Joinery shops that make floorboards, battens, door linings and mouldings buy rough-sawn timber. They need all four long faces planed or profiled in one pass. Using a planer and a spindle moulder takes several passes, and each pass adds its own size error. The product is a four-side moulder for one operator, who feeds it by hand at one end.

It works indoors, eight hours a day, among dust and resin. Timber arrives with uneven thickness, knots and some twist. Cutterheads are changed often, and the shop's own profile heads must fit. We expect to sell 360 machines a year.

The maker is a woodworking-machine builder with machining, grinding, sheet-metal, welding, paint and assembly shops. Foundries, forges, moulders, extruders, gear cutters, hardeners and trade suppliers are within reach.

| Target or limit | Value |
|---|---|
| Finished section | 25–125 mm wide, 10–80 mm thick |
| Shortest piece fed without a follower | 500 mm |
| Feed speed, adjustable while running | 6–18 m/min |
| Knife marks at 10 m/min, if only one knife finishes | at most 2 mm apart |
| Width and thickness settable to | 0.2 mm |
| Run-out of the tool seat | at most 0.03 mm |
| Cutters stop within | 10 s |
| Kick of a knot on any cutter | 500 N |
| Timber resting on the infeed's free end | 300 N |
| Customers' heads | bore 40 mm, cutting circle 115 mm |
| Extraction hoses | 125 mm |
| Supply | 3 × 400 V, 50 Hz, fused at 40 A; air at 6 bar |
| Height of the timber's path | 750–900 mm |
| Shipping crate, inside | 2,500 × 1,400 × 1,800 mm |
| Mass | at most 1,600 kg |

## Design

## What the timber asks

One finishing knife leaves marks at feed ÷ speed. At 10 m/min, 2 mm needs at least 5,000 rpm, so I aim for 6,000. I size the travels for the next timber sizes up, 20–150 × 8–100 mm, because the extra is only slide length.

The load cases are a 500 N knot at the end of a cutterhead, 300 N on the infeed's end, and every feed roller pressing at 6 bar.

## Reference faces first

Timber meets the bottom cutter, then the right one against the fence. These make the reference faces, normally with a light cut, and get 2.2 kW each. The left and top cutters then set width and thickness. They take what the sawmill left over, and get 4 kW each.

| Choice | Taken | Rejected, and why |
|---|---|---|
| Spindle drive | Flat belt from a two-pole motor | Direct drive at 2,870 rpm marks every 3.5 mm |
| Top cutter's support | Its own slide on the body | On the feed beam: one setting fewer, but the beam bends 0.12 mm, more than half of the 0.2 mm allowed |
| Thickness range of the feed | Beam rises, rollers float | Fixed beam: 70 mm of roller travel on a 74 mm arm needs a 56° swing |
| Roller drive | One line shaft, worm boxes, cardan shafts | Chains stretch as they wear, and need a take-up at each of the seven arms |
| Main structure | One cored iron casting | Welded: ways, chute and sockets become separate pieces to align |

## Spindles that take a knot

Pulleys of 131 and 62 mm with a 2 mm belt give 2,870 × 133/64 = 5,964 rpm. The customer's bore fixes the 40 mm arbor. Two 7008 angular contact bearings hold the nose. Two 6007s float at the tail against a wave washer, so heat can lengthen the shaft.

With 500 N at the end of the 170 mm head, the moment at the 37.7 mm thread relief is about 96 N m, or 18 MPa. Stiffness matters more: the same force at mid-head bends the shaft about 0.03 mm.

Each cartridge slides ±10 mm along its axis to line up profiles, and a slit housing pinches it. Four ribbed knives sit in tapered slots. Their wedges tighten outward, and the ribs lock knife to head.

## Setting 0.2 mm by hand

The top and bottom slides use Tr20 × 4 screws through 5:1 worms, 0.8 mm a turn, so 0.2 mm is a quarter turn. The side slides move 4 mm a turn. A counter reads the left one and a dial with 0.1 mm divisions the right one. All four run on dovetails with gibs.

## Keeping short pieces moving

Seven driven rollers hang in arms. The widest gap, across the top cutter, is 388 mm. A 40 mm cylinder gives 754 N at 6 bar. Its 88 mm lever against the roller's 69 mm makes that 960 N on the wood. The rollers rise 17 mm from 3 mm under the finished face, which leaves 14 mm for uneven sawing.

Toothed rollers pull at the infeed. Polyurethane ones carry out the finished face. Two 16 mm rollers run between the fence and the left cutter.

A belt variator changes speed while running. At mid-setting, 1,430 × 90/135 ÷ 30 = 31.8 rpm, which is 12 m/min on a 120 mm roller.

## Beam, body and base

Seven rollers push up with 6.7 kN. The 110 × 134 mm tube spans 1,498 mm between columns and bends 0.12 mm under that load. Two Tr24 × 5 screws, turned by one motor through 30:1 worms, lift it at 3.8 mm/s.

The body has 14 mm walls and carries the bed, the ways, the column sockets and the chip chute. Rooms are cored with openings for the sand, and outside faces have draft. A welded base brings the bed to 800 mm.

The infeed table slides on two 20° ramps, 328 mm apart, and its end overhangs the second by 617 mm. The 300 N load lifts the first shoe with 300 × 617/328 = 564 N, which an M10 shoulder screw holds.

## Making 360 a year

Patterns pay at this volume; dies for large castings do not. Laser cutting needs no tools.

| Pieces | Material | Process and what it asks |
|---|---|---|
| Body, saddles, side slides, table, hoods, hangers | Cast iron | Sand cast; draft, 3 mm or more of stock, few machining directions |
| Roller arms | Ductile iron | Sand cast, bored from both sides |
| Cutter covers | Aluminium A356 | Sand cast; light to lift off |
| Spindles | 42CrMo4 | Turned, ground, balanced |
| Barrels, shafts, screws, rollers | C45 | Turned; seats ground, roller teeth hobbed |
| Knives | High-speed steel M2 | Corrugated bar, hardened, ground |
| Setting and lift nuts | Bronze CuSn12 | Cast or milled, tapped |
| Base and beam | S235 | Sawn sections and laser-cut plate, welded; seats milled |
| Belt and roller guards, cabinet walls | DC01 sheet | Laser cut, bent, painted |

Motors, worm boxes, cardan shafts, cylinders, bearings, belts, counters and switchgear are bought.

## Order of assembly

1. Weld the base; fit the lift gearboxes, shaft and motor.
2. Bolt on the body, bed plate and outfeed fence.
3. Build the spindle cartridges on the bench, then fit the bottom, side and top heads.
4. Fit the infeed table, guides and oiler.
5. Insert the lift screws and columns; lower the finished beam onto them.
6. Add the soft rollers, air set and roller guard.
7. Mount the cabinet, earth it and wire the motors.

## Check against the brief

| Target | Verdict |
|---|---|
| Section | Met: 20–150 × 8–100 mm |
| Shortest piece | Met: 388 mm between rollers |
| Feed | Met: 5–20 m/min (pulley ratios 47/172 to 120/107) |
| Knife marks | Met: 10,000/5,964 = 1.7 mm |
| Setting to 0.2 mm | Screws resolve it; backlash to be tested |
| Run-out | To be tested |
| Stopping | About 6 s at 5 N m: 0.023 × (133/64)² × 300/5; to be tested |
| Knot, infeed load | Spindle holds: 18 MPa, even tripled by the notch, is 54 MPa, against some 400 MPa that 42CrMo4 bears in lasting bending. Table screw holds: 564 N on an M10's 58 mm² is 10 MPa, and even class 4.6 yields at 240 MPa. Only the top slide and the right slide's screw have locks: before release the left and bottom slides must be shown to stay put on their screws alone, or get locks too; slides and locks to be tested |
| Heads, hoses | Hoses met: 125 mm outlets. Heads missed: all arbors are 40 mm, but a 115 mm circle clears the bottom cutter's aluminium guard by only 0.5 mm at the cutter's highest setting, where a hand leaning on the guard can bend it onto the knives. Before release the cutter's upper stop must come down and the guard be left thicker above the knives, both by amounts to be tested with the guard pressed and the infeed table at its lowest; this leaves less rise for worn knives. How the guard is held must be worked out with them: only its front end is clamped, and it can't grow upward, as the rollers come down to 5 mm above the bed |
| Supply | Met: motors total 31 A; cylinders take 6 bar |
| Path height | Met: 800 mm |
| Dust, eight hours a day | The upright ways have wipers, and the ways of all four heads have grease nipples; bearing and belt lives aren't shown yet, and must be calculated for this use |
| Crate | Met, at 2,484 mm long, under 1,300 mm wide and under 1,500 mm high, only with the table raised; at its lowest it moves outward and the length is 2,511 mm |
| Mass | About 1,400 kg by estimate, without the enclosure asked for below; to be weighed with it |
| 360 a year | Processes chosen for it; not costed |

Two needs beyond the brief are missed: the cutter covers are screwed on but have no switches, and nothing encloses the noise. Before release a sound-lined enclosure must close over all four heads, with doors that keep the cutters off while open and stay locked until they stand still; its noise is to be measured, and it adds mass and must fit the crate. The model doesn't have these changes yet: it still has the bottom cutter's higher upper stop and thinner guard, and lacks the enclosure with its locked doors.

I accept these weak spots:

- Thickness takes two settings, and for a drop of more than about 50 mm the top head must go down before the beam. A 70 mm change is 88 turns of the crank.
- Timber under 60 mm wide needs the soft rollers repacked on their shafts.
- At 6 bar the rollers outpush the beam's 4 kN weight, so it floats up by the play in its lift. This doesn't alter the cut size.
- At the slowest feed the variator belt bends round about 39 mm; its life is to be tested.

design.py (build123d, millimetres) builds the pieces and their assembly, and ends with product, the parts list, where each made piece names the folder of its shop programs. Its other words: bodies: what moves as one, the first standing still; joins: how the copies of a body hold; joints: a tree, each at 0 in the pose drawn; stops: copies that meet at the end of a range; loops: pins that close a linkage; couples: gears, screws, belts and cables; followers: pushed along until they touch; springs: their two ends; order: each copy with the way it comes from, and how far; show: about six seconds of the product at work; bends: pressed aside as the other moves; yearly: how many are made in a year; spec: the ratings, loads, sizes and flows of such a product; drives: what moves each axis; tools: tool points with their payload; harnesses: wires and cables with their ends, holds and runs, cut to length. Part 1 of 10:

FILE: design.py
"""Four-side moulder for timber of 20 to 150 by 8 to 100 mm: bottom, right, left and top cutters under a beam of seven driven rollers."""

import math
from collections import defaultdict, namedtuple
from contextlib import contextmanager
from itertools import pairwise

from build123d import *


# x runs from the outfeed end to the infeed end, y from the operator to the rear. Timber travels toward -x.
ADD, CUT = Mode.ADD, Mode.SUBTRACT
UP, DOWN, LEFT, RIGHT, FORE, AFT = (0, 0, 1), (0, 0, -1), (-1, 0, 0), (1, 0, 0), (0, -1, 0), (0, 1, 0)
HERE = Location()

# A pattern of screws: its places lie on the joint face, way points into the tapped piece, grip is what lies under the head.
Screws = namedtuple("Screws", "kind d length grip way places")
CAP, HEX, FLANGED, BUTTON, SET = "Cap screw", "Hex bolt", "Flange bolt", "Button screw", "Set screw"
STANDARD = {CAP: "ISO4762", HEX: "ISO4017", BUTTON: "ISO7380", SET: "ISO4026"}
PITCH = {3: 0.5, 4: 0.7, 5: 0.8, 6: 1, 8: 1.25, 10: 1.5, 12: 1.75, 16: 2, 20: 2.5}
CLEARANCE = {3: 3.4, 4: 4.5, 5: 5.5, 6: 6.6, 8: 9, 10: 11, 12: 13.5, 16: 17.5}
CAP_HEAD = {3: 5.5, 4: 7, 5: 8.5, 6: 10, 8: 13, 10: 16, 12: 18}
COUNTERBORE = {3: 6.5, 4: 8, 5: 10, 6: 11, 8: 15, 10: 18, 12: 20}
SOCKET = {3: 2.5, 4: 3, 5: 4, 6: 5, 8: 6, 10: 8, 12: 10}
HEX_HEAD = {6: (10, 4), 8: (13, 5.3), 10: (16, 6.4), 12: (18, 7.5), 16: (24, 10), 20: (30, 12.5)}  # across flats, height
FLANGE_HEAD = {8: (18, 13, 8.1), 10: (22.3, 15, 9.2)}  # DIN 6921: flange, across flats, height
NUT_HEIGHT = {6: 5.2, 8: 6.8, 10: 8.4, 12: 10.8, 16: 14.8, 20: 18}
WASHER = {6: (6.4, 12, 1.6), 8: (8.4, 16, 1.6), 10: (10.5, 20, 2), 12: (13, 24, 2.5), 20: (21, 37, 3)}
KEY = {14: (5, 5, 3, 2.3), **dict.fromkeys((18, 20), (6, 6, 3.5, 2.8)), **dict.fromkeys((24, 25, 28, 30), (8, 7, 4, 3.3))}  # DIN 6885: width, height, depth in shaft, in hub
PLAY = 0.04  # of a running fit, off the shaft
SLIP = 0.02  # of a hub that is pushed on by hand
GRIP, RING_GRIP = 0.03, 0.01  # of a press fit, and of a k5 seat in a bearing's ring
RELIEF = {1.25: (2, 3), 1.5: (2.3, 3), 1.75: (2.6, 4), 2: (3, 4), 2.5: (3.6, 6), 4: (5, 6), 5: (6, 8)}  # DIN 76, by pitch: off the diameter, width
DRAFT, CAST_STOCK, CAST_FILLET, SMALL_FILLET = 1.1, 3, 5, 3  # sand castings: degrees, stock on machined faces, inside corners of walls and of lugs


def about(middle, size):
    return middle - size / 2, middle + size / 2


def polar(r, angle):
    return r * math.cos(math.radians(angle)), r * math.sin(math.radians(angle))


def aimed(point, way, x_dir=None):
    """The place whose z axis points along way."""
    return Plane(origin=point, x_dir=x_dir or (AFT if abs(Vector(way).X) > 0.99 else Vector(RIGHT) - Vector(way) * Vector(way).X), z_dir=way).location


def set_screws(d, length, way, *tips):
    """Set screws, placed by where their tips bear."""
    return Screws(SET, d, length, length, way, list(tips))


# Main sizes
BED_Z = 800
FRONT_Y, REAR_Y, FENCE_Y = 35, 225, 205
WIDTHS, THICKNESSES = (20, 150), (8, 100)  # of the timber
WIDTH, THICKNESS, FIRST_CUT = 70, 65, 2  # as the machine is set
CUT_R = 57.5
TOP_X, LEFT_X, RIGHT_X, BOTTOM_X = 515, 795, 985, 1190
TOP_Z, BOTTOM_Z = BED_Z + THICKNESS + CUT_R, BED_Z - CUT_R
LEFT_Y, RIGHT_Y = FENCE_Y - WIDTH - CUT_R, FENCE_Y + CUT_R
HEIGHT_RANGE = (THICKNESSES[0] - THICKNESS, THICKNESSES[1] - THICKNESS)
WIDTH_RANGE = (WIDTH - WIDTHS[1], WIDTH - WIDTHS[0])
RIGHT_RANGE, BOTTOM_RANGE, AXIAL_RANGE = (-10, 10), (-7, 2), (-10, 10)
COLUMN_X, COLUMN_Y, COLUMN_D = (62, 1560), 325, 70
OUTLET_D, OUTLET_BORE = 125, 111  # for 125 mm extraction hose
DOVETAIL = math.tan(math.radians(30))  # flanks at 60 degrees
GIB_T = 8
NIPPLE_THREAD, NIPPLE_DEPTH, GREASE_WAY = 6, 7, 4  # grease nipples DIN 71412 A
GREASE_NIPPLE_D = 6  # thread, major diameter
GREASE_NIPPLE_DEEP = 5.5  # length of the thread
GREASE_NIPPLE_AF = 7  # hexagon, across flats
GREASE_NIPPLE_BODY = 3  # height of the hexagon
GREASE_NIPPLE_ANGLE = 0  # the head's lean from the thread's axis
GREASE_NIPPLE_Z = 3  # height at which the head's axis leaves the thread's
GREASE_NIPPLE_OUT = 0  # along the head's axis to its foot
GREASE_NIPPLE_HEAD = 6.5  # diameter of the head's bead, which the coupler grips

GREY, TEAL, RED, BLUE, DARK = "#cfd0cb paint", "#075a64 paint", "#cf3328 paint", "#1d5a78 paint", "#3b3d3e paint"
BLACK, BRIGHT = "blackened steel", "steel"
IRON, MILD, SHEET, C45, ALLOY, BRONZE, CAST_ALU = "cast iron", "mild steel S235", "steel DC01", "steel C45", "alloy steel 42CrMo4", "bronze CuSn12", "aluminium A356"

# Bought worm gearboxes: centre distance, output axis to the foot, height, length, width, hub length, output bore, worm bore, spigot, tapped circle
WormBox = namedtuple("WormBox", "centres foot height length width hub bore worm_bore spigot circle")
BOX_40 = WormBox(40, 50, 121.5, 100, 73, 78, 18, 14, 60, 75)
BOX_50 = WormBox(50, 60, 144, 120, 87, 92, 25, 20, 70, 85)
BOX_40_SCREWS = Screws(CAP, 6, 20, 10, DOWN, [(*polar(BOX_40.circle / 2, a), BOX_40.width / 2) for a in range(45, 360, 90)])

# IEC 60072 foot motors: H, A, B, C, foot bolt and thread in the shaft, foot or flange thickness, D, E, AC, LB, AD, terminal box
Motor = namedtuple("Motor", "height across along setback bolt foot shaft shaft_length diameter length reach box")
MOTOR_71 = Motor(0, 0, 0, 0, 5, 11, 14, 30, 138, 213, 112, 94)  # flange B14, no feet
MOTOR_90 = Motor(90, 140, 125, 56, 8, 11, 24, 50, 174, 283, 134, 98)
MOTOR_112 = Motor(112, 190, 140, 70, 10, 14, 28, 60, 220, 332, 164, 112)
MOTOR_FLANGE_D, MOTOR_SPIGOT_D = 105, 70  # IEC 71 B14
END_WASHER_T = 3
END_SCREW = Screws(BUTTON, 8, 16, END_WASHER_T, DOWN, [(0, 0, 0)])  # holds a washer on a shaft's end
SQUARE, SQUARE_L = 12, 22  # drive square for the setting crank
KEY_L = 40
ROD_D, ROD_THREAD_L, LEVER_DEPTH = 12, 30, 34  # clamping rods, and the thread that takes their levers

# Base: a weldment of two feet, two rails and the plinth that carries the body
BASE_DEPTH, FOOT_X, FOOT_W, FOOT_H, BASE_WALL, FOOT_PLATE_T = 710, (75, 1345), 150, 180, 10, 8
ARCH_W, ARCH_H = 74, 128
FRONT_RAIL_W, FRONT_RAIL_H, RAIL_WALL = 90, 35, 6
REAR_RAIL_Y, REAR_RAIL_W, REAR_RAIL_H = 645, 100, 75
BASE_LENGTH = FOOT_X[1] + FOOT_W / 2
PLINTH_X, PLINTH_Y, PLINTH_Z, PLINTH_WALL = (0, 1480), (30, 230), (272, 350), 12  # a channel whose back is milled to the base's wall
CHEEK_SPACING = FOOT_W - BASE_WALL
LEVELLING_BOLTS = Screws(HEX, 16, 50, 40, DOWN, [(0, y, BASE_WALL) for y in (60, BASE_DEPTH - 60)])
CRANK_Z, POST_W, POST_H, POST_T = 240, 75, 146, 22
ANGLE_LEG, OUTRIGGER_W, OUTRIGGER_H, SHAFT_HOLE, CUP_BORE = 120, 180, 70, 24, 24
JACK_OFFSET, JACK_Y = 30, 295  # height screws of the top and bottom slides, from the spindle
JACK_X = (TOP_X + JACK_OFFSET, BOTTOM_X + JACK_OFFSET)
CRANK_BOX_Z = PLINTH_Y[0] - POST_T - JACK_Y  # the gearbox's middle, along its crank shaft
LIFT_Z = FOOT_H - BASE_WALL - BOX_40.width / 2  # the beam's lift gearboxes hang under the foot's top wall
BODY_BOLTS = Screws(HEX, 12, 30, BASE_WALL, UP, [(x, y, PLINTH_Z[1]) for x in (200, 640, 1113, 1447) for y in (110, 190)])

# Body
BODY_X, BODY_WALL, FLOOR_Z, DECK_Z = (8, 1935), 14, PLINTH_Z[1] + 25, 775
BED_END_X, BED_PLATE_T, BED_PLATE_Y, BED_LEDGE = -14, 10, FRONT_Y + 6, (400, 250)
BODY_INSIDE, BODY_STOCK, ROOM_FILLET = (FRONT_Y + BODY_WALL, REAR_Y - BODY_WALL), (7, 10), 8  # stock at the parting: under the foot, on the bed
LIFTING_AT, LIFTING_THREAD, LIFTING_BOSS = ((375, 700), (1400, 680)), 20, 16  # for hoist rings in the rear wall
BED_DOWELS, BED_DOWEL_D, BED_DOWEL_L = [(200, 232, BED_Z - 1), (650, 215, BED_Z - 1)], 6, 16  # under the fences
APRON_X, APRON_Y, APRON_KNEE_Z, APRON_FOOT_Y = (680, 1120), -130, 610, -10
APRON_SLOPE = math.degrees(math.atan2(APRON_FOOT_Y - APRON_Y, APRON_KNEE_Z - PLINTH_Z[1]))
APRON_COVER_AT = Pos(sum(APRON_X) / 2, (APRON_Y + APRON_FOOT_Y) / 2, (APRON_KNEE_Z + PLINTH_Z[1]) / 2) * Rot(90 + APRON_SLOPE, 0, 0) * Pos(0, -12, 0)
APRON_COVER_SIZE, COVER_T = (416, 256), 2
APRON_COVER_SCREWS = Screws(BUTTON, 5, 10, COVER_T, DOWN, [(x, y, 0) for x in (-198, 198) for y in (-105, 105)])
END_COVER_AT, END_COVER_OFF = Pos(BODY_X[0], (FRONT_Y + REAR_Y) / 2, 590), 12
END_COVER_SCREWS = Screws(BUTTON, 5, 10, COVER_T, FORE, [(20, (REAR_Y - FRONT_Y) / 2, z) for z in (-30, -190)])
LIP = 36  # half the gap in the bed at the bottom cutter
CUTTER_ROOM_D = 124
INFEED_SEAT_Z = 752
SOCKET_D, SOCKET_Z, SOCKET_COLLAR, SOCKET_NECK_W, SOCKET_NECK_TOP = 100, (625, 845), 40, 58, (758, 745)
SOCKET_NIPPLES = [(x, COLUMN_Y + SOCKET_D / 2 - 3, sum(SOCKET_Z) / 2) for x in COLUMN_X]
LIMIT_PLATE_AT, LIMIT_PLATE_T = Pos(COLUMN_X[1], COLUMN_Y + SOCKET_D / 2 - 2, SOCKET_Z[1] - 10), 4  # carries the beam's limit switches
LIMIT_PLATE_SCREWS = Screws(BUTTON, 6, 10, LIMIT_PLATE_T, FORE, [(0, 0, z) for z in (0, -20)])
OIL_ENTRY, OIL_ELBOW_D, OIL_ELBOW_PITCH = (1368, FRONT_Y, 673), 12, 1  # the oil passes the front wall through a bulkhead elbow
OIL_PASS, OIL_GROMMET_D = (100, 660), 25  # where the oil tube passes the chip chute's wall
CHIP_PORT, CHIP_PORT_Y = (1365, 475), REAR_Y + 55
REAR_WINDOW, FLOOR_WINDOW, END_WINDOW = ((140, 300), (420, 720)), ((380, 600), (75, 185)), ((70, 190), (400, 560))  # the cores come out here
CHUTE_X, WEDGE_ROOM_X, INFEED_ROOM_X, KEEL_WAY_Z = (1162, 1440), (1128, 1310), (1454, BODY_X[1] - BODY_WALL), 724
SLIDE_TOP_W, SLIDE_H, HOUSING_W = 128, 30, 124
SLIDE_Z = BED_Z - SLIDE_H
DECK_SLOT_W, REAR_GATE_W, REAR_GATE_Z = 136, 164, (398, SLIDE_Z - 20)  # the side spindles and their belts pass here
WAY_NIPPLES, WAY_FEED_Y = [(x + side * 79, REAR_Y, SLIDE_Z - 10) for x in (LEFT_X, RIGHT_X) for side in (-1, 1)], 190
WAY_OIL_HOLES = [(x - 83, -92, BED_Z) for x in (LEFT_X, RIGHT_X)]  # down to the gibs
SHAFT_OFFSET, PINCH_OFFSET, PINCH_Z = 38, 57, 628
SIDE_SHAFT_Z = {LEFT_X: 675, RIGHT_X: 700}
PINCH_SIDE = {LEFT_X: -1, RIGHT_X: 1}
NUT_FLANGE_D, NUT_FLANGE_T, NUT_D, NUT_L, NUT_SEAT_L = 76, 10, 32, 30, 40
NUT_SCREWS = Screws(CAP, 5, 12, 4, UP, [(x, y, 0) for x in (-20, 20) for y in (-20, 20)])
GIB_SCREW = Screws(BUTTON, 6, 16, 5, AFT, [(-SLIDE_TOP_W / 2 - 23, 0, -10)])
WAY_Y, WAY_ROOT, WAY_DEPTH, WAY_W = REAR_Y + 3, 80, 18, 150  # upright dovetails on the rear wall
WAY_Z = {TOP_X: (470, 788), BOTTOM_X: (352, 670)}
LOCK_AT, JAW_Y, JAW_HEEL = (433, 601), 250, (-30, -12)
LOCK_ROD_END, LOCK_ROD_HEAD = FRONT_Y - JAW_Y - 22, 38
RAMP_X, RAMP_Z, RAMP_ANGLE, RAMP_T, RAMP_L, RAMP_W = (1530, 1858), 690, 20, 20, 100, 140  # inclined ways of the infeed table
TABLE_DROP, RAMP_UNDERCUT = 10, 32
TABLE_RANGE = tuple(drop / math.sin(math.radians(RAMP_ANGLE)) for drop in (-FIRST_CUT, TABLE_DROP - FIRST_CUT))
RAMP_AT = [Pos(x, (FRONT_Y + REAR_Y) / 2, RAMP_Z) * Rot(0, RAMP_ANGLE, 0) for x in RAMP_X]
ECCENTRIC_AT, ECCENTRIC_SHAFT_D = (1752, 607), 20
SHELF_Z, SHELF_T, SHELF_SEAT_X, SHELF_SEAT_Y, SHELF_SEAT_T, SHELF_RIB_Z, SHELF_RIB_T = 680, 20, (1815, 1925), 430, 32, 550, 20
SHELF_SCREWS = Screws(CAP, 12, 25, 7, DOWN, [(x, y, SHELF_Z) for x in (1840, 1900) for y in (275, 405)])
BED_SCREWS = Screws(CAP, 5, 12, 4, DOWN, [(x, y, BED_Z - BED_PLATE_T) for x in (30, 337, 580) for y in (52, 195)])
FENCE_H = 20
OUT_FENCE_SCREWS = Screws(HEX, 8, 30, FENCE_H, DOWN, [(x, 232, BED_Z) for x in (25, 65, 375)])
MID_FENCE_SCREWS = Screws(CAP, 6, 25, 13, DOWN, [(x, 215, BED_Z) for x in (695, 887)])
GUIDE_X = (255, 630)
GUIDE_BRACKET_SCREWS = Screws(CAP, 6, 16, 8, AFT, [(x, 0, -21) for x in (-27, 27)])
GUARD_BLOCK_SCREWS = Screws(CAP, 8, 25, 14, DOWN, [(1076, y, BED_Z) for y in (11, 36)])
BOTTOM_COVER_SCREWS = Screws(CAP, 6, 16, 8, AFT, [(x, 0, z) for x, z in ((-55, -65), (70, -65), (75, -8))])

# Spindle cartridges, along z from the cutterhead's shoulder
Cartridge = namedtuple("Cartridge", "name barrel head lug")  # barrel length, cutterhead length, place of the axial nut
LEVEL, UPRIGHT = Cartridge("Level", 220, 170, -130), Cartridge("Upright", 270, 120, -198)
ARBOR_D, ARBOR_THREAD, ARBOR_PITCH = 40, 36, 2
SPACER_L, ARBOR_NUT_L, ARBOR_NUT_FLATS, LOCK_NUT_PITCH = 10, 20, 50, 1.5
HOLD_SQUARE, HOLD_SQUARE_D, HOLD_SQUARE_L = 24, 30, 12  # a second spanner holds the spindle here while its nut is turned
BARREL_D, BARREL_BORE, BARREL_TOP, CAP_T, CAP_SPIGOT = 95, 60, -20, 8, 2
NOSE_NECK, TAIL_NECK, CAP_GROOVE = 48, 42, (2, 3)
NOSE_BEARING, TAIL_BEARING = (40, 68, 15), (35, 62, 14)  # 7008 back to back, fixed; 6007, floating
NOSE_Z = BARREL_TOP - CAP_SPIGOT - 2 * NOSE_BEARING[2]
NOSE_BALL_D, NOSE_BALLS, PRELOAD_GAP = 8.12, 17, 2
SPINDLE_BEARING = "angular contact bearing 7008, 40 x 68 x 15, 15 deg, P4"
# Each brake is released from its motor's terminals. It stops a head of 0.023 kg m2 from 6,000 rpm in 6 s (5 N m) or 4 s (8 N m).
SMALL_MOTOR = "IEC foot brake motor 90L B3, 2.2 kW, 2870 rpm, 230/400 V, flat spring-applied brake 5 N m with rectifier and hand release"
LARGE_MOTOR = "IEC foot brake motor 112M B3, 4 kW, 2890 rpm, 400/690 V, flat spring-applied brake 8 N m with rectifier and hand release"
BRAKE_DISC_T, BRAKE_GAP = 5, 0.3
CAP_SCREWS = Screws(CAP, 5, 12, 3, DOWN, [(x, y, 0) for x in (-28.5, 28.5) for y in (-28.5, 28.5)])
PULLEY_D, PULLEY_SEAT, PULLEY_NOSE, PULLEY_L, PULLEY_RECESS, TAIL_THREAD, PULLEY_NUT_L = 62, 30, 16, 74, 14, 25, 10.5
MOTOR_PULLEY_D, MOTOR_PULLEY_L, MOTOR_RIM_W, MOTOR_HUB_D, PULLEY_KEY_Z = 131, 64, 38, 54, -36
BELT_W, BELT_T, BELT_CENTRES, LONG_BELT_CENTRES = 30, 2, 280, 480
LUG_FLAT, LUG_T, LUG_W, LUG_CORNER, AXIAL_SCREW_AT, AXIAL_D, AXIAL_PITCH = -45, 20, 30, 3.2, (SHAFT_OFFSET, -84), 12, 2
LUG_CHAMFER, WINDOW_FLOOR = 3, 44
LUG_SCREWS = Screws(CAP, 6, 50, 41, AFT, [(x, LUG_FLAT, 0) for x in (-7.5, 7.5)])

# Cutterheads: four corrugated knives at 25 degrees of hook, each clamped by a wedge that its screws lift in a tapered slot
HEAD_D, KNIVES, KNIFE_T, KNIFE_FACE, SLOT_FLOOR, KNIFE_BEVEL = 112, 4, 5, -24, 26, 40
KNIFE_TIP = math.sqrt(CUT_R ** 2 - KNIFE_FACE ** 2)
WEDGE_SPAN, WEDGE_TAPER, SLOT_FRONT, WEDGE_SCREW_Y = (29, 47), 8, -7, -17
# Ribs of 60 degrees lock knife to head, EN 847-1. The knives are ground to one circle in the head, and set out by a rib as they wear.
KNIFE_FOOT, KNIFE_RIBS, KNIFE_RIB_PITCH, KNIFE_RIB_H = 28, 11, 1.6, 0.9
KNIFE_BACK = KNIFE_FACE - KNIFE_T + KNIFE_RIB_H
WEDGE_LUG_W, WEDGE_LUG_H, WEDGE_LUG_X = 4, 2, 38  # a lug of the wedge, in a notch of the knife, keeps the four knives in one track
KNIFE_NOTCH_W, KNIFE_NOTCH_X = WEDGE_LUG_W + 0.1, WEDGE_LUG_X + 2

# Top and bottom slides, with x and z from the spindle's axis
SHOULDER_Y = FENCE_Y + 10
SADDLE_FOOT, SADDLE_BACK_Y, SLEEVE_BACK_Y, SADDLE_WALL, SLIT = -380, 325, 420, 22, 2
SADDLE_POCKETS, SADDLE_POCKET_Y, WAY_RELIEF_Z = ((-345, -226), (-212, -80)), 266, (-106, -62)
JAW_GROOVE, JAW_GROOVE_TOP, PLATE_SEAT_TOP = (10, 14), -220, -140
SADDLE_NIPPLES = (((-WAY_W / 2, WAY_Y + WAY_DEPTH / 2, -190), RIGHT), ((JACK_OFFSET, SADDLE_BACK_Y, SADDLE_FOOT + 24), FORE))  # for the way and for the nut
WIPER_T = 3
WIPER_SCREWS = Screws(BUTTON, 5, 10, WIPER_T + 1.5, UP, [(x, WAY_Y + 10, SADDLE_FOOT) for x in (-66, 66)])
SETTING_D, SETTING_PITCH, SETTING_RATIO = 20, 4, 5  # Tr20 x 4 through a 5:1 worm: 0.8 mm a turn of the crank
LEVEL_GIB_Z = (SADDLE_FOOT, WAY_RELIEF_Z[0])
LEVEL_GIB_SCREWS = Screws(SET, 8, 35, 35, LEFT, [(WAY_ROOT / 2 + GIB_T + 2, WAY_Y + WAY_DEPTH / 2, z) for z in (-350, -250, -150)])
LEVEL_PINCH_BOLT, SPOT_FACE = Screws(HEX, 12, 45, 21, DOWN, [(-PINCH_OFFSET - 12, 385, -1)]), 28
SAW_D, SAW_OFF, SLIT_END_Y = 125, 100, 370  # the slitting saw, and where its middle runs
AXIAL_LUG_X, AXIAL_LUG_Y, AXIAL_THREAD = HOUSING_W / 2 + 4, (385, 405), (-85, -32)
MOTOR_PLATE_T, MOTOR_PLATE_Y, MOTOR_PLATE_Z = 20, (265, 785), (-392, -156)
LEVEL_BELT_Y, LEVEL_MOTOR_Y = 496, 541
TAKE_UP, JACK_BLOCK, JACK_BOLT_D, JACK_BOLT_OFF = 6, (40, 30, 12), 10, 6.5  # a bolt pushes the motor's foot along its slots
GUARD_W, GUARD_Z, GUARD_DEPTH, GUARD_T = 188, (-365, 56), 70, 1.5
GUARD_FRONT_Y, BARREL_GAP_D, BEND_RELIEF = LEVEL_MOTOR_Y - 1 - GUARD_DEPTH, BARREL_D + 7, 4
HOOD_SCREWS = Screws(CAP, 8, 25, 10, AFT, [(x, WAY_Y, z) for x, z in ((-76, -38), (-76, 4), (48, 55))])
SETTING_GEARBOX, COUNTER = "worm gearbox 040, ratio 5, bore 18, hollow worm 14", "mechanical position counter, hollow shaft 20"
COUNTER_PEG, COUNTER_T, COUNTER_BORE = 30, 32, 20

# Top hood, chip breaker and pressure pad, with x and z from the spindle's axis
TOP_HOOD_X, TOP_HOOD_Y, TOP_HOOD_Z, HOOD_WALL, TOP_HOOD_CHEEK = (-107, 78), (32, WAY_Y), (-60, 95), 7, 10
TOP_OUTLET_AT, TOP_OUTLET_Z, TOP_NECK = (-19, 95), (172, 220), ((-106, 68), (33, 200))
TOP_COVER_X, COVER_PLATE_T, DOME_W, DOME_H, DOME_DEPTH = (-92, 78), 8, 104, 44, 46
BOTTOM_COVER, COVER_STOCK, HEAD_RELIEF = ((-68, 86), (-78, 55)), 2, 3
TOP_COVER_SCREWS = Screws(CAP, 6, 16, COVER_PLATE_T, AFT, [(-76, 0, 44), (64, 0, 30)])
COVER_GRIP_AT, COVER_OIL_HOLE = (-62, 74), 5
# The breaker's pivot lies low and beyond the cutter: timber lifts it for any friction under 0.9, by 11 mm at most
BREAKER_PIVOT, BREAKER_PIN_D, BREAKER_Y, BREAKER_SWING = (-78, 28), 12, (43, 184), 5.5
BREAKER_TOE, BREAKER_TOP, BREAKER_FACE, BREAKER_TONGUE_Y = 40, 71, 57, (60, 174)
BREAKER_WING_Y, BREAKER_WING_BACK = FENCE_Y - 3, 108  # it reaches on to the fence, shortened to clear the narrow roller
BREAKER_ARM_T, BREAKER_ARM_R, BREAKER_ARM_FOOT = 10, (63, 78), 22  # two arms arch over the cutter
BREAKER_ARM_Y = (BREAKER_Y[0], BREAKER_WING_Y - BREAKER_ARM_T)
BREAKER_ARM_SCREWS = Screws(CAP, 6, 16, 3.5, AFT, [(69, BREAKER_ARM_T, z) for z in (36, 60)])
BREAKER_BOLT = Screws(HEX, 10, 20, 2.5, AFT, [(95, TOP_HOOD_Y[0], -7)])  # takes extra weights
BREAKER_BACK, BREAKER_POCKET = 122, ((62, 164), (-22, 56))
BREAKER_PIN_SCREW = set_screws(5, 6, RIGHT, (BREAKER_PIVOT[0] - (BREAKER_PIN_D - PLAY) / 2, WAY_Y - 5, BREAKER_PIVOT[1]))
PAD_X, PAD_Y, PAD_W, PAD_Z, PAD_CAP_T = (-143, TOP_HOOD_X[0]), 88, 136, (-8, 162), 12
PAD_SLIDE_W, PAD_SLIDE_T, PAD_SLIDE_TOP, PAD_SHOE_T, PAD_RANGE = 70, 24, 112, 14, (-5, 10)
PAD_SCREW_X = PAD_X[0] + PAD_SLIDE_T / 2
PAD_GUIDE_SCREWS = Screws(CAP, 6, 40, 29, RIGHT, [(PAD_X[1], PAD_Y + y, z) for y, z in ((-50, 25), (-50, 75), (60, 25), (60, 75))])
PAD_CAP_SCREWS = Screws(CAP, 6, 16, 5, DOWN, [(sum(PAD_X) / 2, PAD_Y + y, PAD_Z[1]) for y in (-58, 58)])
PAD_SHOE_SCREWS = Screws(CAP, 6, 16, 6, UP, [(PAD_SCREW_X, PAD_Y + y, PAD_SHOE_T - CUT_R) for y in (-20, 20)])
PAD_STOP_Z, PAD_THREAD = 10, (-72, -6)
PAD_WHEEL_L, PAD_NUT_THREAD = 36, (46, 78)  # two nuts over the handwheel take up the screw's end play

# Side slides, with x and y from the spindle's axis and z from the floor. Their tops are part of the bed.
Side = namedtuple("Side", "name x y span plate_y tail motor centres motor_x hood_turn")  # plate_y: the back of the end plate, in the machine
LEFT_SIDE = Side("left", LEFT_X, LEFT_Y, WIDTH_RANGE, -190, 230, MOTOR_112, LONG_BELT_CENTRES, -15, 0)
RIGHT_SIDE = Side("right", RIGHT_X, RIGHT_Y, RIGHT_RANGE, -175, 165, MOTOR_90, BELT_CENTRES, 0, 180)
SHOULDER_Z, HOUSING_FOOT, PINCH_DEPTH = BED_Z - 10, 530, 28
CUTTER_WELL_D, CUTTER_WELL_Z = 2 * CUT_R + 5, SHOULDER_Z + AXIAL_RANGE[0] - 3
END_PLATE_W, END_PLATE_T, END_PLATE_Z = 170, 22, (644, BED_Z)
END_PLATE_SCREWS = Screws(CAP, 10, 30, 11, AFT, [(x, 0, BED_Z - 17) for x in (-55, 55)])
JOURNAL_D, COLLAR_D, COLLAR_T, THRUST_CAP_D, THRUST_CAP_T = 24, 32, 6, 64, 20
THRUST_CAP_SCREWS = Screws(CAP, 5, 25, 14, DOWN, [(x, 0, 0) for x in (-24, 24)])
SCREW_LOCK_R, SCREW_LOCK_ANGLE, STRAP_W, STRAP_T = 50, -62, 22, 12  # from the right slide's screw
SCREW_LOCK_AT = polar(SCREW_LOCK_R, SCREW_LOCK_ANGLE)
DIAL_D, DIAL_T, DIAL_TICKS, TICK_L, TICK_DEPTH = 54, 14, 40, 5, 0.3
SHAFT_FRONT = END_PLATE_T + THRUST_CAP_T
PINCH_ROD_D, PINCH_ROD_END, PINCH_FRONT_Y = 20, -HOUSING_W / 2 - 25, {LEFT_X: -210, RIGHT_X: -180}
BEVEL_BOX, BEVEL_MOUTH, BEVEL_RATIO, BEVEL_JACK = 44, 30, 2, "bevel gearbox, ratio 2, 44 mm cube, output threaded Tr12 x 2"
BEVEL_SCREWS = Screws(CAP, 4, 50, BEVEL_BOX - 4, AFT, [(x, BEVEL_BOX / 2, 17) for x in (-17, 17)])
BAR_D, BAR_Z, BAR_SOCKET, BAR_PITCH, BAR_PLAIN, FIN_T = 30, (565, 715), (70, 150), 1.5, 52, 54  # nuts on its two bars push the motor's carrier back to tension the belt
SLIT_END_Z, BAR_SEAT_TOP, TAKE_UP_NUT_T, RUNNER_X, SLIDE_LAND = 660, 745, 7, 66, 2
BAR_SCREWS = {x: Screws(SET, 10, 12, 12, (-side, 0, 0), [(side * (BAR_D - PLAY) / 2, y, z) for y in (95, 120) for z in BAR_Z]) for x, side in PINCH_SIDE.items()}
CARRIER_T, CARRIER_Z, TRAY_W, TRAY_H, TRAY_Y = 20, (408, 745), 176, 73, (-30, 215)
TUNNEL_W, TUNNEL_H, TUNNEL_FRONT = 152, 82, {LEFT_X: 90, RIGHT_X: -55}  # covers the belt between spindle and carrier
TUNNEL_SCREWS = Screws(BUTTON, 6, 12, GUARD_T, AFT, [(x, -CARRIER_T, CARRIER_Z[0] + TUNNEL_H + 14) for x in (-40, 40)])
TRAY_SCREWS = Screws(BUTTON, 6, 12, GUARD_T, UP, [(x, -CARRIER_T / 2, 0) for x in (-76, 76)])

# Side hoods
SIDE_HOOD_W, SIDE_HOOD_Y, SIDE_HOOD_TOP, SIDE_HOOD_TOE, SIDE_OUTLET_Y = 136, (-85, 44), 955, -122, (-205, -150)
LEFT_HOOD, RIGHT_HOOD, HOOD_SOLE_W = (-77, (0, 903)), (-SIDE_HOOD_W / 2, (22, 872)), SLIDE_TOP_W - 2  # left side, outlet; the right one's passes between two feed gearboxes
SIDE_HOOD_SCREWS = Screws(CAP, 8, 25, 10, DOWN, [(x, -71, BED_Z) for x in (-25, 25)])
HOOD_CAP_T, HOOD_CAP_H = 7, 45
HOOD_CAP_SCREWS = Screws(BUTTON, 6, 16, HOOD_CAP_T, DOWN, [(x, -76, 0) for x in (-59, 59)])

# Feed beam and its lift
BEAM_X, BEAM_Y, BEAM_Z, BEAM_END_T = (-5, 1720), (270, 380), (1062, 1196), 5
BEAM_SECTION, BEAM_WALL = (120, 140), 14  # the box section that it is milled from
BEAM_AT = Pos(0, BEAM_Y[0], BEAM_Z[0])
BEAM_W, BEAM_H = BEAM_Y[1] - BEAM_Y[0], BEAM_Z[1] - BEAM_Z[0]
EAVE = (632 - BEAM_Y[0], 1116 - BEAM_Z[0])  # where the rear cover's slope ends, from the beam's lower front edge
COLUMN_CAP, COLUMN_CAP_T, COLUMN_FOOT_Z = 120, 25, 652
COLUMN_TOP_Z = BEAM_Z[0] - COLUMN_CAP_T
COLUMN_SCREWS = Screws(CAP, 10, 30, 11, DOWN, [(*polar(20, a), 0) for a in (90, 210, 330)])
COLUMN_CAP_BOLTS = Screws(HEX, 10, 35, COLUMN_CAP_T, UP, [(x, y, COLUMN_CAP_T) for x in (-46, 46) for y in (-34, 34)])
LIFT_D, LIFT_PITCH, LIFT_RATIO, LIFT_THREAD_Z, LIFT_NUT_D, LIFT_NUT_L = 24, 5, 30, (560, 750), 40, 48  # Tr24 x 5
LIFT_NUT_SCREWS = Screws(CAP, 6, 16, 5, UP, [(*polar(27, a), 0) for a in range(45, 360, 90)])
THRUST_BEARING, THRUST_BALL_D, THRUST_BALLS, MOTOR_FLANGE_X = (20, 35, 10), 5.556, 13, 86
LIFT_BEARING, LIFT_MOTOR = "thrust ball bearing 51104, 20 x 35 x 10", "IEC induction motor 71 B14, 0.37 kW, 1370 rpm, 230/400 V"
LIFT_MOTOR_SCREWS = Screws(HEX, 6, 16, 8, RIGHT, [(MOTOR_FLANGE_X, BOX_40.centres + y, z) for y, z in (polar(42.5, a) for a in range(45, 360, 90))])
LIFT_MOTOR_AT = aimed((MOTOR_FLANGE_X, BOX_40.centres, 0), LEFT, FORE)
LIFT_GEARBOX, LIFT_MOTOR_GEARBOX = "worm gearbox 040, ratio 30, bore 18, hollow worm 14", "worm gearbox 040, ratio 30, bore 18, hollow worm 14, with flange for motor 71 B14"
CAM_X, CAM_T, CAM_RISE, CAM_RAMP, CAM_TRIP = (15, 35), 12, 6, 30, 11  # with a roller CAM_TRIP from the lobe's middle, its switch is pressed in by 2
CAM_SCREWS = Screws(CAP, 6, 20, CAM_T, FORE, [(x, BEAM_W / 2, COLUMN_CAP_T / 2) for x in CAM_X])
LIMIT_SWITCH_W = 31  # width
LIMIT_SWITCH_DEEP = 30  # depth
LIMIT_SWITCH_BELOW = 55  # body below the holes
LIMIT_SWITCH_ABOVE = 12  # body and head above the holes
LIMIT_SWITCH_HX = 20  # holes apart
LIMIT_SWITCH_HOLE = 4.3  # screw hole
LIMIT_SWITCH_AXIS = 12.5  # plunger's axis from the back
LIMIT_SWITCH_FREE = 31  # plunger's end from the holes, free
LIMIT_SWITCH_TRAVEL = 6  # whole travel
LIMIT_SWITCH_PIN = 8  # plunger diameter
LIMIT_SWITCH_ROLL = 11  # roller diameter; 0: none
LIMIT_SWITCH_GLAND = 20  # cable entry thread, x 1.5
LIMIT_X, LIMIT_SCREWS = 68, Screws(CAP, 4, 35, LIMIT_SWITCH_DEEP, DOWN, [(x, 0, 0) for x in about(0, LIMIT_SWITCH_HX)])
LIMIT_Z = {"lower": HEIGHT_RANGE[0] - CAM_TRIP, "upper": HEIGHT_RANGE[1] + CAM_TRIP}
BEAM_EYES, BEAM_EYE_THREAD = (450, 1700), 12  # for eye bolts
# A switch behind the beam stops it on the way down to the top head. Its plate is the hard stop, 3.5 before the shelf would meet the belt guard
HEAD_TRIP_GAP, HEAD_STOP_GAP, HEAD_STOP_T = 53, 58, 10  # over the saddle's sleeve, with beam and head set alike
HEAD_STOP_AT = Pos(TOP_X, BEAM_Y[1], TOP_Z + HOUSING_W / 2 + HEAD_STOP_GAP)
HEAD_SWITCH_AT = aimed((0, HEAD_STOP_T, HEAD_TRIP_GAP - HEAD_STOP_GAP + LIMIT_SWITCH_FREE), AFT, RIGHT)
HEAD_STOP_SCREWS = Screws(CAP, 8, 20, HEAD_STOP_T, FORE, [(x, 0, 46) for x in (-25, 25)])

# Feed rollers: each hangs in an arm on a hanger's pivot, and an air cylinder presses it down
HANGER_X, HANGER_W, HANGER_TOP, PIVOT_Z, PIVOT_D = (236, 762, 1159, 1379), 80, 240, 950, 20
ROLLER_D, ROLLER_W, NARROW_W, ROLLER_SEAT, ROLLER_FRONT_Y, ROLLER_HUB_D = 120, 50, 16, 30, 65, 86
ROLLER_MODULE, ROLLER_TEETH, ROLLER_THREAD, ROLLER_GROOVE, ROLLER_GROOVE_DEPTH = 1.5, 78, 20, (24, 35), 14
HUB_SCREW = Screws(BUTTON, 5, 10, 0, UP, [(sum(ROLLER_GROOVE) / 2, 0, ROLLER_GROOVE_DEPTH)])  # keeps the thread for a puller clean
ARM_REACH, ARM_DROP = 69, PIVOT_Z - (BED_Z + THICKNESS - 3 + ROLLER_D / 2)  # a free roller hangs 3 mm under the timber's top
ARM_Y, ARM_TUBE_D, FORK_T, ROLLER_BEARING = (207, 297), 60, 16, (25, 47, 12)
ROLLER_COLLAR_Y, BEARING_INSET, FORK_Y, FORK_DEPTH = 203, 2, (ARM_Y[0] + FORK_T, ARM_Y[1] - FORK_T), 34
KNUCKLE_FACING, EYE_FACING, EYE_T = 80, 36, 12  # milled on each side of an arm
ROLLER_KEY = (ROLLER_FRONT_Y + 70, 125)  # middle and length: it drives rollers and spacer in any order
FENCE_ROLLER_W = ROLLER_COLLAR_Y - ROLLER_FRONT_Y - 2 * ROLLER_W
NARROW_SQUARE, NARROW_RECESS = 24, 4  # a narrow roller is too short for a key, and is driven by a square
ARM_BUSH = (PIVOT_D, 23, 25)  # ISO 3547, in each knuckle
ROD_THREAD, ROD_SHOULDER_Z, ROD_END_Z, ROD_FORK_Z, ROD_NUT_T = 12, -140, -170, -152, 6  # turning the rod in its fork sets a roller up or down by 5
ARM_EYE, CYLINDER_EYE, CYLINDER_Y, CYLINDER_STROKE, EYE_PIN_D = (87, 18), (76, 213), 228, 20, 10  # x and z from the pivot
CYLINDER_L = math.dist(ARM_EYE, CYLINDER_EYE)
CYLINDER_PORT = (23.5, -29)
HANGER_BOLTS = Screws(CAP, 10, 130, BEAM_W, FORE, [(0, BEAM_Y[0], z - PIVOT_Z) for z in (1095, 1150)])
PIVOT_SCREW = set_screws(8, 10, UP, (0, ARM_Y[1] - FORK_T / 2, -(PIVOT_D - PLAY) / 2))
CLEVIS_SCREWS = Screws(CAP, 6, 12, 3, LEFT, [(HANGER_W / 2, 0, z) for z in (-8, 14)])
KNOB_POST_Y, KNOB_POST_L, KNOB_SHOULDER = 30, 52, 40
GUARD_ARM_SCREWS = Screws(CAP, 5, 20, 10, AFT, [(0, FENCE_Y, z - PIVOT_Z) for z in (1008, 1023)])
Station = namedtuple("Station", "hanger side roller knob gearbox_x")
STATIONS = [Station(0, -1, "soft", True, 125), Station(0, 1, "soft", True, None), Station(1, -1, "narrow", False, None), Station(1, 1, "narrow", False, None),
            Station(2, -1, "steel", False, None), Station(2, 1, "steel", True, None), Station(3, 1, "steel", True, None)]
ROLLERS_ON_TIMBER = {f"arm {k}": 2.5 for k in range(1, len(STATIONS) + 1)}  # degrees by which the timber lifts each arm
GEARBOX_X = [s.gearbox_x or HANGER_X[s.hanger] + s.side * ARM_REACH for s in STATIONS]

# Feed drive: variable-speed belt, one line shaft through seven worm gearboxes, a cardan shaft to each roller
LINE_Y, LINE_Z, LINE_X, FEED_RATIO = 570, 1006, (18, 1662), 30
OUTPUT_Z = LINE_Z - BOX_50.centres
GEAR_SHELF_X, GEAR_SHELF_W, GEAR_SHELF_T, GEAR_SHELF_Z = (40, 1575), 90, 15, OUTPUT_Z + BOX_50.height - BOX_50.foot
GEAR_SHELF_AT, LINE_BEARING_L = Pos(0, LINE_Y, GEAR_SHELF_Z), 32
RIB_X, RIB_T = (46, 420, 600, 960, 1310, 1545), 10
GEARBOX_BOLTS = Screws(HEX, 8, 20, 7, AFT, [(x, BOX_50.height - BOX_50.foot, z) for x in (-40, 40) for z in (-35, 35)])
CARDAN_Y, YOKE_L, YOKE_D, YOKE_BORE, YOKE_DEPTH, YOKE_THROAT, YOKE_KEY_L = (347, 476), 45, 40, 20, 24, 17, 20
YOKE_SCREW = set_screws(6, 10, FORE, (0, (YOKE_BORE - SLIP) / 2, 12 - YOKE_L))
FEED_GEARBOX, CARDAN, CYLINDER = "worm gearbox 050, ratio 30, bore 25, hollow worm 20, 84 N m", "telescopic cardan shaft DIN 808, 40 mm joints, bores 20", "round air cylinder 40 x 20, rear eye, screwed rod clevis with lock nut, 750 N at 6 bar"
FEED_PLATE_X, FEED_PLATE_Y, FEED_PLATE_T = (1075, GEAR_SHELF_X[1]), (40, 220), 15
FEED_PLATE_SCREWS = Screws(CAP, 8, 16, 6, DOWN, [(x, y, 0) for x in (1100, 1320, 1550) for y in (55, 90)])
FEED_MOTOR, FEED_MOTOR_AT = "foot motor 90L B3 of raised output, 2.2 kW, 1430 rpm, 230/400 V, box at the side", aimed((GEAR_SHELF_X[1] - 2, 400, BEAM_Z[1] + FEED_PLATE_T + MOTOR_90.height), RIGHT)
MOTOR_EYE = (0, 90, -128)
ADJUSTABLE_PULLEY, SPRUNG_PULLEY = "adjustable variator pulley 150 with thrust bearing, clamp hub bore 24, for belt 28 x 8", "spring-loaded variator pulley 180, clamp hub bore 20, for belt 28 x 8"
HANDWHEEL = "control handwheel 100 with thrust spindle M20 x 1.5 and flanged housing, for a variator pulley"
VARIATOR_X, VARIATOR_BELT_X, VARIATOR_D, VARIATOR_BELT = (GEAR_SHELF_X[1], 1680), 1618, (82, 127), (28, 8)  # set for 12 m/min
# The handwheel's spindle pushes the motor's sliding cone: 7 mm in gives 20 m/min, 10 mm out 5 m/min. The sprung cone takes up the belt
CONE_SLOPE, CONE_RIM_D, CONE_SLEEVE_D, CONE_HUB_D, CONE_HUB_END, CONE_PAD_T = math.tan(math.radians(13)), (150, 180), 38, 48, 62, 6
CONE_TRAVEL, SPRUNG_TRAVEL = (-7, 10), (-6.5, 8.5)
ADJUSTER_BORE, ADJUSTER_ROOM, ADJUSTER_L = 52, 18, 36
ADJUSTER_SCREWS = Screws(CAP, 5, 12, 4, DOWN, [(*polar(36, a), 0) for a in (0, 120, 240)])
VARIATOR_CASE_D, VARIATOR_PLATE_T, VARIATOR_WALL, VARIATOR_BOSS_D, HANDWHEEL_THREAD = (180, 216), 4, 6, 14, (20, 1.5)
VARIATOR_PLATE_SCREWS = Screws(BUTTON, 8, 16, VARIATOR_PLATE_T, LEFT, [(VARIATOR_X[0], y, z) for y, z in (*[(y, BEAM_Z[1] + FEED_PLATE_T / 2) for y in (410, 475)], *[(y, GEAR_SHELF_Z + GEAR_SHELF_T / 2) for y in about(LINE_Y, 60)])])
VARIATOR_COVER_SCREWS = Screws(CAP, 6, 16, VARIATOR_PLATE_T, RIGHT, [(VARIATOR_X[0] + VARIATOR_PLATE_T, y, z) for y, z in ((560, 1202), (670, 1006), (499, 935))])
LINE_BEARING_SCREWS = Screws(BUTTON, 8, 16, VARIATOR_PLATE_T, LEFT, [(0, y, 0) for y in (-45, 45)])
INSERT_SCREW = set_screws(5, 5, RIGHT, (-(BOX_50.worm_bore - PLAY) / 2, 0, -28))
REAR_COVER_T, SKIRT_X, SKIRT_LIP, HOSE_GAP = 1.5, 200, 14, (150, 90)  # the skirt reaches down to the gearboxes' feet
SHAFT_GUARD_ROOM, SHAFT_GUARD_GAP, SHAFT_GUARD_BAND = 20, 2, 12  # round the line shaft's axis, beside each gearbox, under the shelf
SHAFT_GUARD_SCREWS = Screws(BUTTON, 5, 10, GUARD_T, FORE, [(x, GEAR_SHELF_W / 2, GEAR_SHELF_T / 2) for x in (210, 640, 1070, 1500)])

# Hold-down wheel, roller guard and air set
HOLD_AT, HOLD_BAR_D, HOLD_BAR_L = Pos(920, BEAM_Y[0], 1132), 32, 250
HOLD_SCREWS = Screws(CAP, 8, 20, 10, AFT, [(x, 0, z) for x, z in (polar(28, a) for a in range(45, 360, 90))])
HOLD_CLAMP_AT, HOLD_OFFSET, HOLD_TUBE_D, HOLD_WHEEL_D, HOLD_DROP, HOLD_LIFT = HOLD_AT * Pos(0, -175, 0) * Rot(0, 15, 0), 36, 30, 66, 176, 10
HOLD_CLAMP_SCREWS = (set_screws(10, 10, DOWN, (0, 0, (HOLD_BAR_D - PLAY) / 2)), set_screws(10, 10, AFT, (HOLD_OFFSET, -(HOLD_TUBE_D - PLAY) / 2, 0)))
HOLD_PIN_D, HOLD_PIN_L, HOLD_PIN_Z, PLUNGER_D = 4, 8, -33, 22  # a pin in a groove keeps the wheel in line
SPRING_WIRE, SPRING_D, SPRING_COILS, SPRING_FREE, SPRING_FITTED = 2.5, 20, 10, 75, 60  # of hold-down and side pressers
ROLLER_GUARD_X, ROLLER_GUARD_Y, ROLLER_GUARD_Z, ROLLER_GUARD_T = (1062, 1668), (28, 196), (905, 1054), 2
ROLLER_GUARD_AT = Pos(ROLLER_GUARD_X[0], ROLLER_GUARD_Y[0], ROLLER_GUARD_Z[1])
GUARD_KNOB_Y, GUARD_SLOT_W, GUARD_SLOT_X, GUARD_SLOT_Z, THICKNESS_SWITCH_AT = 122, 8, (554, 592), -126, aimed((512, ROLLER_GUARD_T, -120), AFT)
# Timber that is about 10 mm over the set thickness lifts the trip flap against the switch, which stops the feed
FLAP_AT = ROLLER_GUARD_AT * Pos(GUARD_SLOT_X[0], ROLLER_GUARD_T, GUARD_SLOT_Z)
FLAP_T, FLAP_Y, FLAP_SHELF_Z, FLAP_PIN_D, FLAP_PLAY, FLAP_STOP_R, FLAP_STOP_D, FLAP_STOP_L = 3, (3.2, 170), -29, 14, 0.2, 36, 4, 8
FLAP_SWING = 2 * math.degrees(math.asin((GUARD_SLOT_W - FLAP_STOP_D) / 2 / FLAP_STOP_R))  # its stop pin goes from edge to edge of the guard's slot
FLAP_SCREW = Screws(BUTTON, 6, 16, ROLLER_GUARD_T, UP, [(0, 0, 0)])
LIMIT_SWITCH, SWITCH_SCREWS = "limit switch 31 wide, roller plunger, 1 NC 1 NO, 240 V 3 A", Screws(CAP, 4, 40, LIMIT_SWITCH_DEEP + ROLLER_GUARD_T, DOWN, [(x, 0, -ROLLER_GUARD_T) for x in about(0, LIMIT_SWITCH_HX)])
REGULATOR, GAUGE = "filter-regulator with bracket, 8 mm push-in ports, 0.5 to 8 bar", "pressure gauge 44 mm, 10 bar, G1/8 at the back"
REGULATOR_AT, AIR_GUN_AT = Pos(1590, BEAM_Y[0], 1142), Pos(1690, BEAM_Y[0], 1180)
REGULATOR_SCREWS = Screws(CAP, 5, 12, 3, AFT, [(x, 0, 25) for x in (-30, 30)])
TEE_X, TEE_Y, TEE_Z, TEE_RUN, TEE_BRANCH, ELBOW_MOUTH = (124, 363, 597, 844, 976, 1310, 1500), 285, 10, 22, 18, (18, 0, 18)
HOSE_D, BRANCH_D, REGULATOR_PORT, GUN_PORT, GUN_INLET, COIL_R, COIL_PITCH = 8, 6, (42, -40, 0), (0, -12, 0), (38, -40, -108), 27, 9
MAIN_HOSE_L, BRANCH_HOSE_L = (197, 192, 205, 89, 293, 148, 160), (81, 81, 100, 90, 110, 89, 81)  # free lengths, to each tee and from it
TEE_SCREW = Screws(CAP, 4, 12, 4, DOWN, [(0, 14, 0)])
# Ahead of the regulator a lockable valve shuts off and vents; its check valve keeps the rollers down if the supply fails. Under 3 bar the switch stops the machine
DUMP_VALVE, PRESSURE_SWITCH = "lockable 3/2 shut-off and dump valve with inlet check valve, 8 mm stem and push-in port", "pressure switch 1 to 10 bar, 6 mm stem, 1 NO 24 V 1 A, with cable"
DUMP_VALVE_AT, DUMP_VALVE_W, DUMP_INLET_Z = REGULATOR_AT * Pos(-REGULATOR_PORT[0] - 12, REGULATOR_PORT[1], 0), 24, -26
SWITCH_TEE_AT, PRESSURE_SWITCH_L, FIRST_HOSE_L = Pos(1696, TEE_Y + 15, BEAM_Z[1]) * Rot(0, 0, 180), 40, 235

# Infeed table, with x from the bottom spindle and z from the table's top
TABLE_AT = Pos(BOTTOM_X, 0, BED_Z - FIRST_CUT)
TABLE_X, TABLE_T, TABLE_PLATE_T, TABLE_STOCK = (LIP + 6, 1285), 34, 6, 5
TABLE_LIP = [(29, -1), (39, -TABLE_PLATE_T)]  # the plate's bevelled lip reaches in under the second toothed roller
SKIRT_SPAN, SKIRT_T, SKIRT_GAP = (76, 220), 10, 4  # a cast skirt dips into the chip chute and shuts the slot under the table
KEEL_X, KEEL_Y, KEEL_Z, RAMP_SHOE_L = (285, 695), (BODY_INSIDE[0] + PLAY, BODY_INSIDE[1] - PLAY), -62, 56  # it runs between the body's walls
TABLE_POCKETS, TABLE_POCKET_Z = (((385, 490), (70, 190)), ((510, 620), (70, 125)), ((780, 1205), (51, 209))), -20
OIL_HOLE_AT, OIL_HOLE_D, OIL_TUBE_D, OIL_THREAD, OIL_FITTING_H = (440, 165), 3, 4, 6, 14  # the timber carries the oil on to the bed
TABLE_PLATE_SCREWS = Screws(CAP, 4, 10, 1.8, DOWN, [(x, y, -TABLE_PLATE_T) for x in (100, 680, 1250) for y in (70, 190)])
TABLE_FENCE_X, TABLE_FENCE_T, TABLE_FENCE_H, FENCE_TAB_X, FENCE_RANGE = (-112, 1280), 13, 30, (125, 520, 1180), (-FIRST_CUT, 10 - FIRST_CUT)
FENCE_BOLT_Y = 250
FENCE_BOLTS = Screws(HEX, 10, 30, 12, DOWN, [(x, FENCE_BOLT_Y, 0) for x in FENCE_TAB_X])
THROW, ECCENTRIC_D, ECCENTRIC_Y, HANDLE_R, HANDLE_D, HANDLE_ARC = 18, 64, (145, 180), 68, 12, 190
ECCENTRIC_HUB, ECCENTRIC_PIN = (36, 22), (6, 12)  # diameter and length; diameter and distance from the disc
TABLE_SHIFT = [v * math.cos(math.radians(RAMP_ANGLE)) for v in TABLE_RANGE]
THROW_ANGLE = [math.degrees(math.asin((shift - sum(TABLE_SHIFT) / 2) / THROW)) for shift in (0, *TABLE_SHIFT)]  # from upright: as set, table up, table down

# Side pressure rollers, with x from the middle of the bracket. Housing, pivot and arm slide as one, over the whole range of widths.
PRESSER_X, PRESSER_BRACKET_Y, PRESSER_W = (165, 500), -150, 44
PRESSER_Y, PRESSER_Z, PRESSER_PIVOT, PRESSER_WHEEL_D, PRESSER_ARM_W, PRESSER_SWING = (-92, 30), 20, (125, 0), 60, 20, 8
PRESSER_WHEEL, PRESSER_KNEES, PRESSER_TIP_Y, PRESSER_H = (-47, FENCE_Y - WIDTH - FIRST_CUT - PRESSER_WHEEL_D / 2), [(58, 0), (38, 58)], 60, 36
PRESSER_LOW, PRESSER_HIGH = (0.4, 12.4), (12.5, 24.5)  # the wheel and the arm's tail lie low, the arm's nose and the pivot's lug over them

PRESSER_STOP_R, PRESSER_STOP_D = 30, 6  # a pin of the arm in a slot of the lug
PRESSER_BRACKET_SCREWS = Screws(CAP, 8, 25, 12, AFT, [(x, FRONT_Y, -20) for x in (-44, 44)])
PRESSER_SPRING_Y, SPRING_SEAT_T = -52, 4
PRESSER_SCREW = set_screws(10, 50, AFT, (0, PRESSER_SPRING_Y - SPRING_SEAT_T, PRESSER_Z))  # sets the spring's force
PRESSER_CLAMP_BOLTS = Screws(HEX, 8, 20, 12, UP, [(0, y, 0) for y in (-52, -32)])
PRESSER_SLOT = [y + travel - math.copysign(0.5, travel) for (_, y, _), travel in zip(PRESSER_CLAMP_BOLTS.places, WIDTH_RANGE)]
GUIDE_T, GUIDE_SPAN, GUIDE_W, GUIDE_TAIL_Y = 6, (228, 690), 50, -62
# The bottom cutter's guard lies on the bed, lower than the feed rollers ever come, and slides up to timber of any width under a fixed cover.
GUARD_COVER_Z, GUARD_COVER_T, GUARD_BLOCK_Y = 824, 4, FENCE_Y - WIDTHS[1] - 8
CUTTER_GUARD_X, CUTTER_GUARD_T, CUTTER_GUARD_EDGE, CUTTER_GUARD_RELIEF = (1096, 1258), 4, FENCE_Y - WIDTH - FIRST_CUT - 3, (40, 2.5)
GUARD_PINS, GUARD_PIN_D, GUARD_PASS = [(1105, y, BED_Z + 0.5) for y in (20, 40)], 6, CUTTER_GUARD_T + 0.3
GUARD_CLAMP = set_screws(8, 20, DOWN, (1117, 30, BED_Z + CUTTER_GUARD_T))
GUARD_BAR_SCREWS = Screws(CAP, 8, 25, 12, AFT, [(x, 0, 814) for x in (1025, 1094, 1165)])
GUARD_COVER_SCREWS = Screws(BUTTON, 8, 16, GUARD_COVER_T, DOWN, [(x, 15, GUARD_COVER_Z) for x in (1050, 1140)])
OILER, OILER_AT = "hand oil pump for the bed, 0.8 L tank, 4 mm outlet", Pos(1335, FRONT_Y, 385)
OILER_SCREWS = Screws(CAP, 6, 16, 4, AFT, [(x, 0, 100) for x in (-90, 90)])
OILER_OUTLET, OIL_ELBOW_MOUTH, OIL_ELBOW_STEM = (-83, -45, 96), (-26, 0, 17), 24
OIL_TUBE_L, OIL_LOOP = (740, 104, 340), [[1222, -10, 390], [1180, -5, 325], [1160, 15, 420], [1230, 18, 640]]  # free lengths, to the elbow, to the grommet and from it; the loop in which it hangs

# Control cabinet, from its lower front corner at the outfeed side
CABINET_AT = Pos(1822, 230, SHELF_Z + SHELF_T)
CABINET_W, CABINET_D, CABINET_H, CABINET_T = 455, 232, 708, 2
DESK_Z, DESK_SETBACK, CABINET_LIP = 470, 46, 22
DESK_AT = Pos(CABINET_W / 2, DESK_SETBACK / 2, (DESK_Z + CABINET_H) / 2) * Rot(90 - math.degrees(math.atan2(DESK_SETBACK, CABINET_H - DESK_Z)), 0, 0)
PANEL_SIZE, PANEL_T, BUTTON_PITCH, BUTTON_ROWS, BUTTON_HOLE = (440, 228), 1, 60, (72, 4, -66), 22.5  # holes to IEC 60947-5-1
CUTTERS, MAKE, BREAK, LAMP = ("bottom", "right", "left", "top"), "13 14", "11 12", "X1 X2"
Operator = namedtuple("Operator", "column row head terminals")
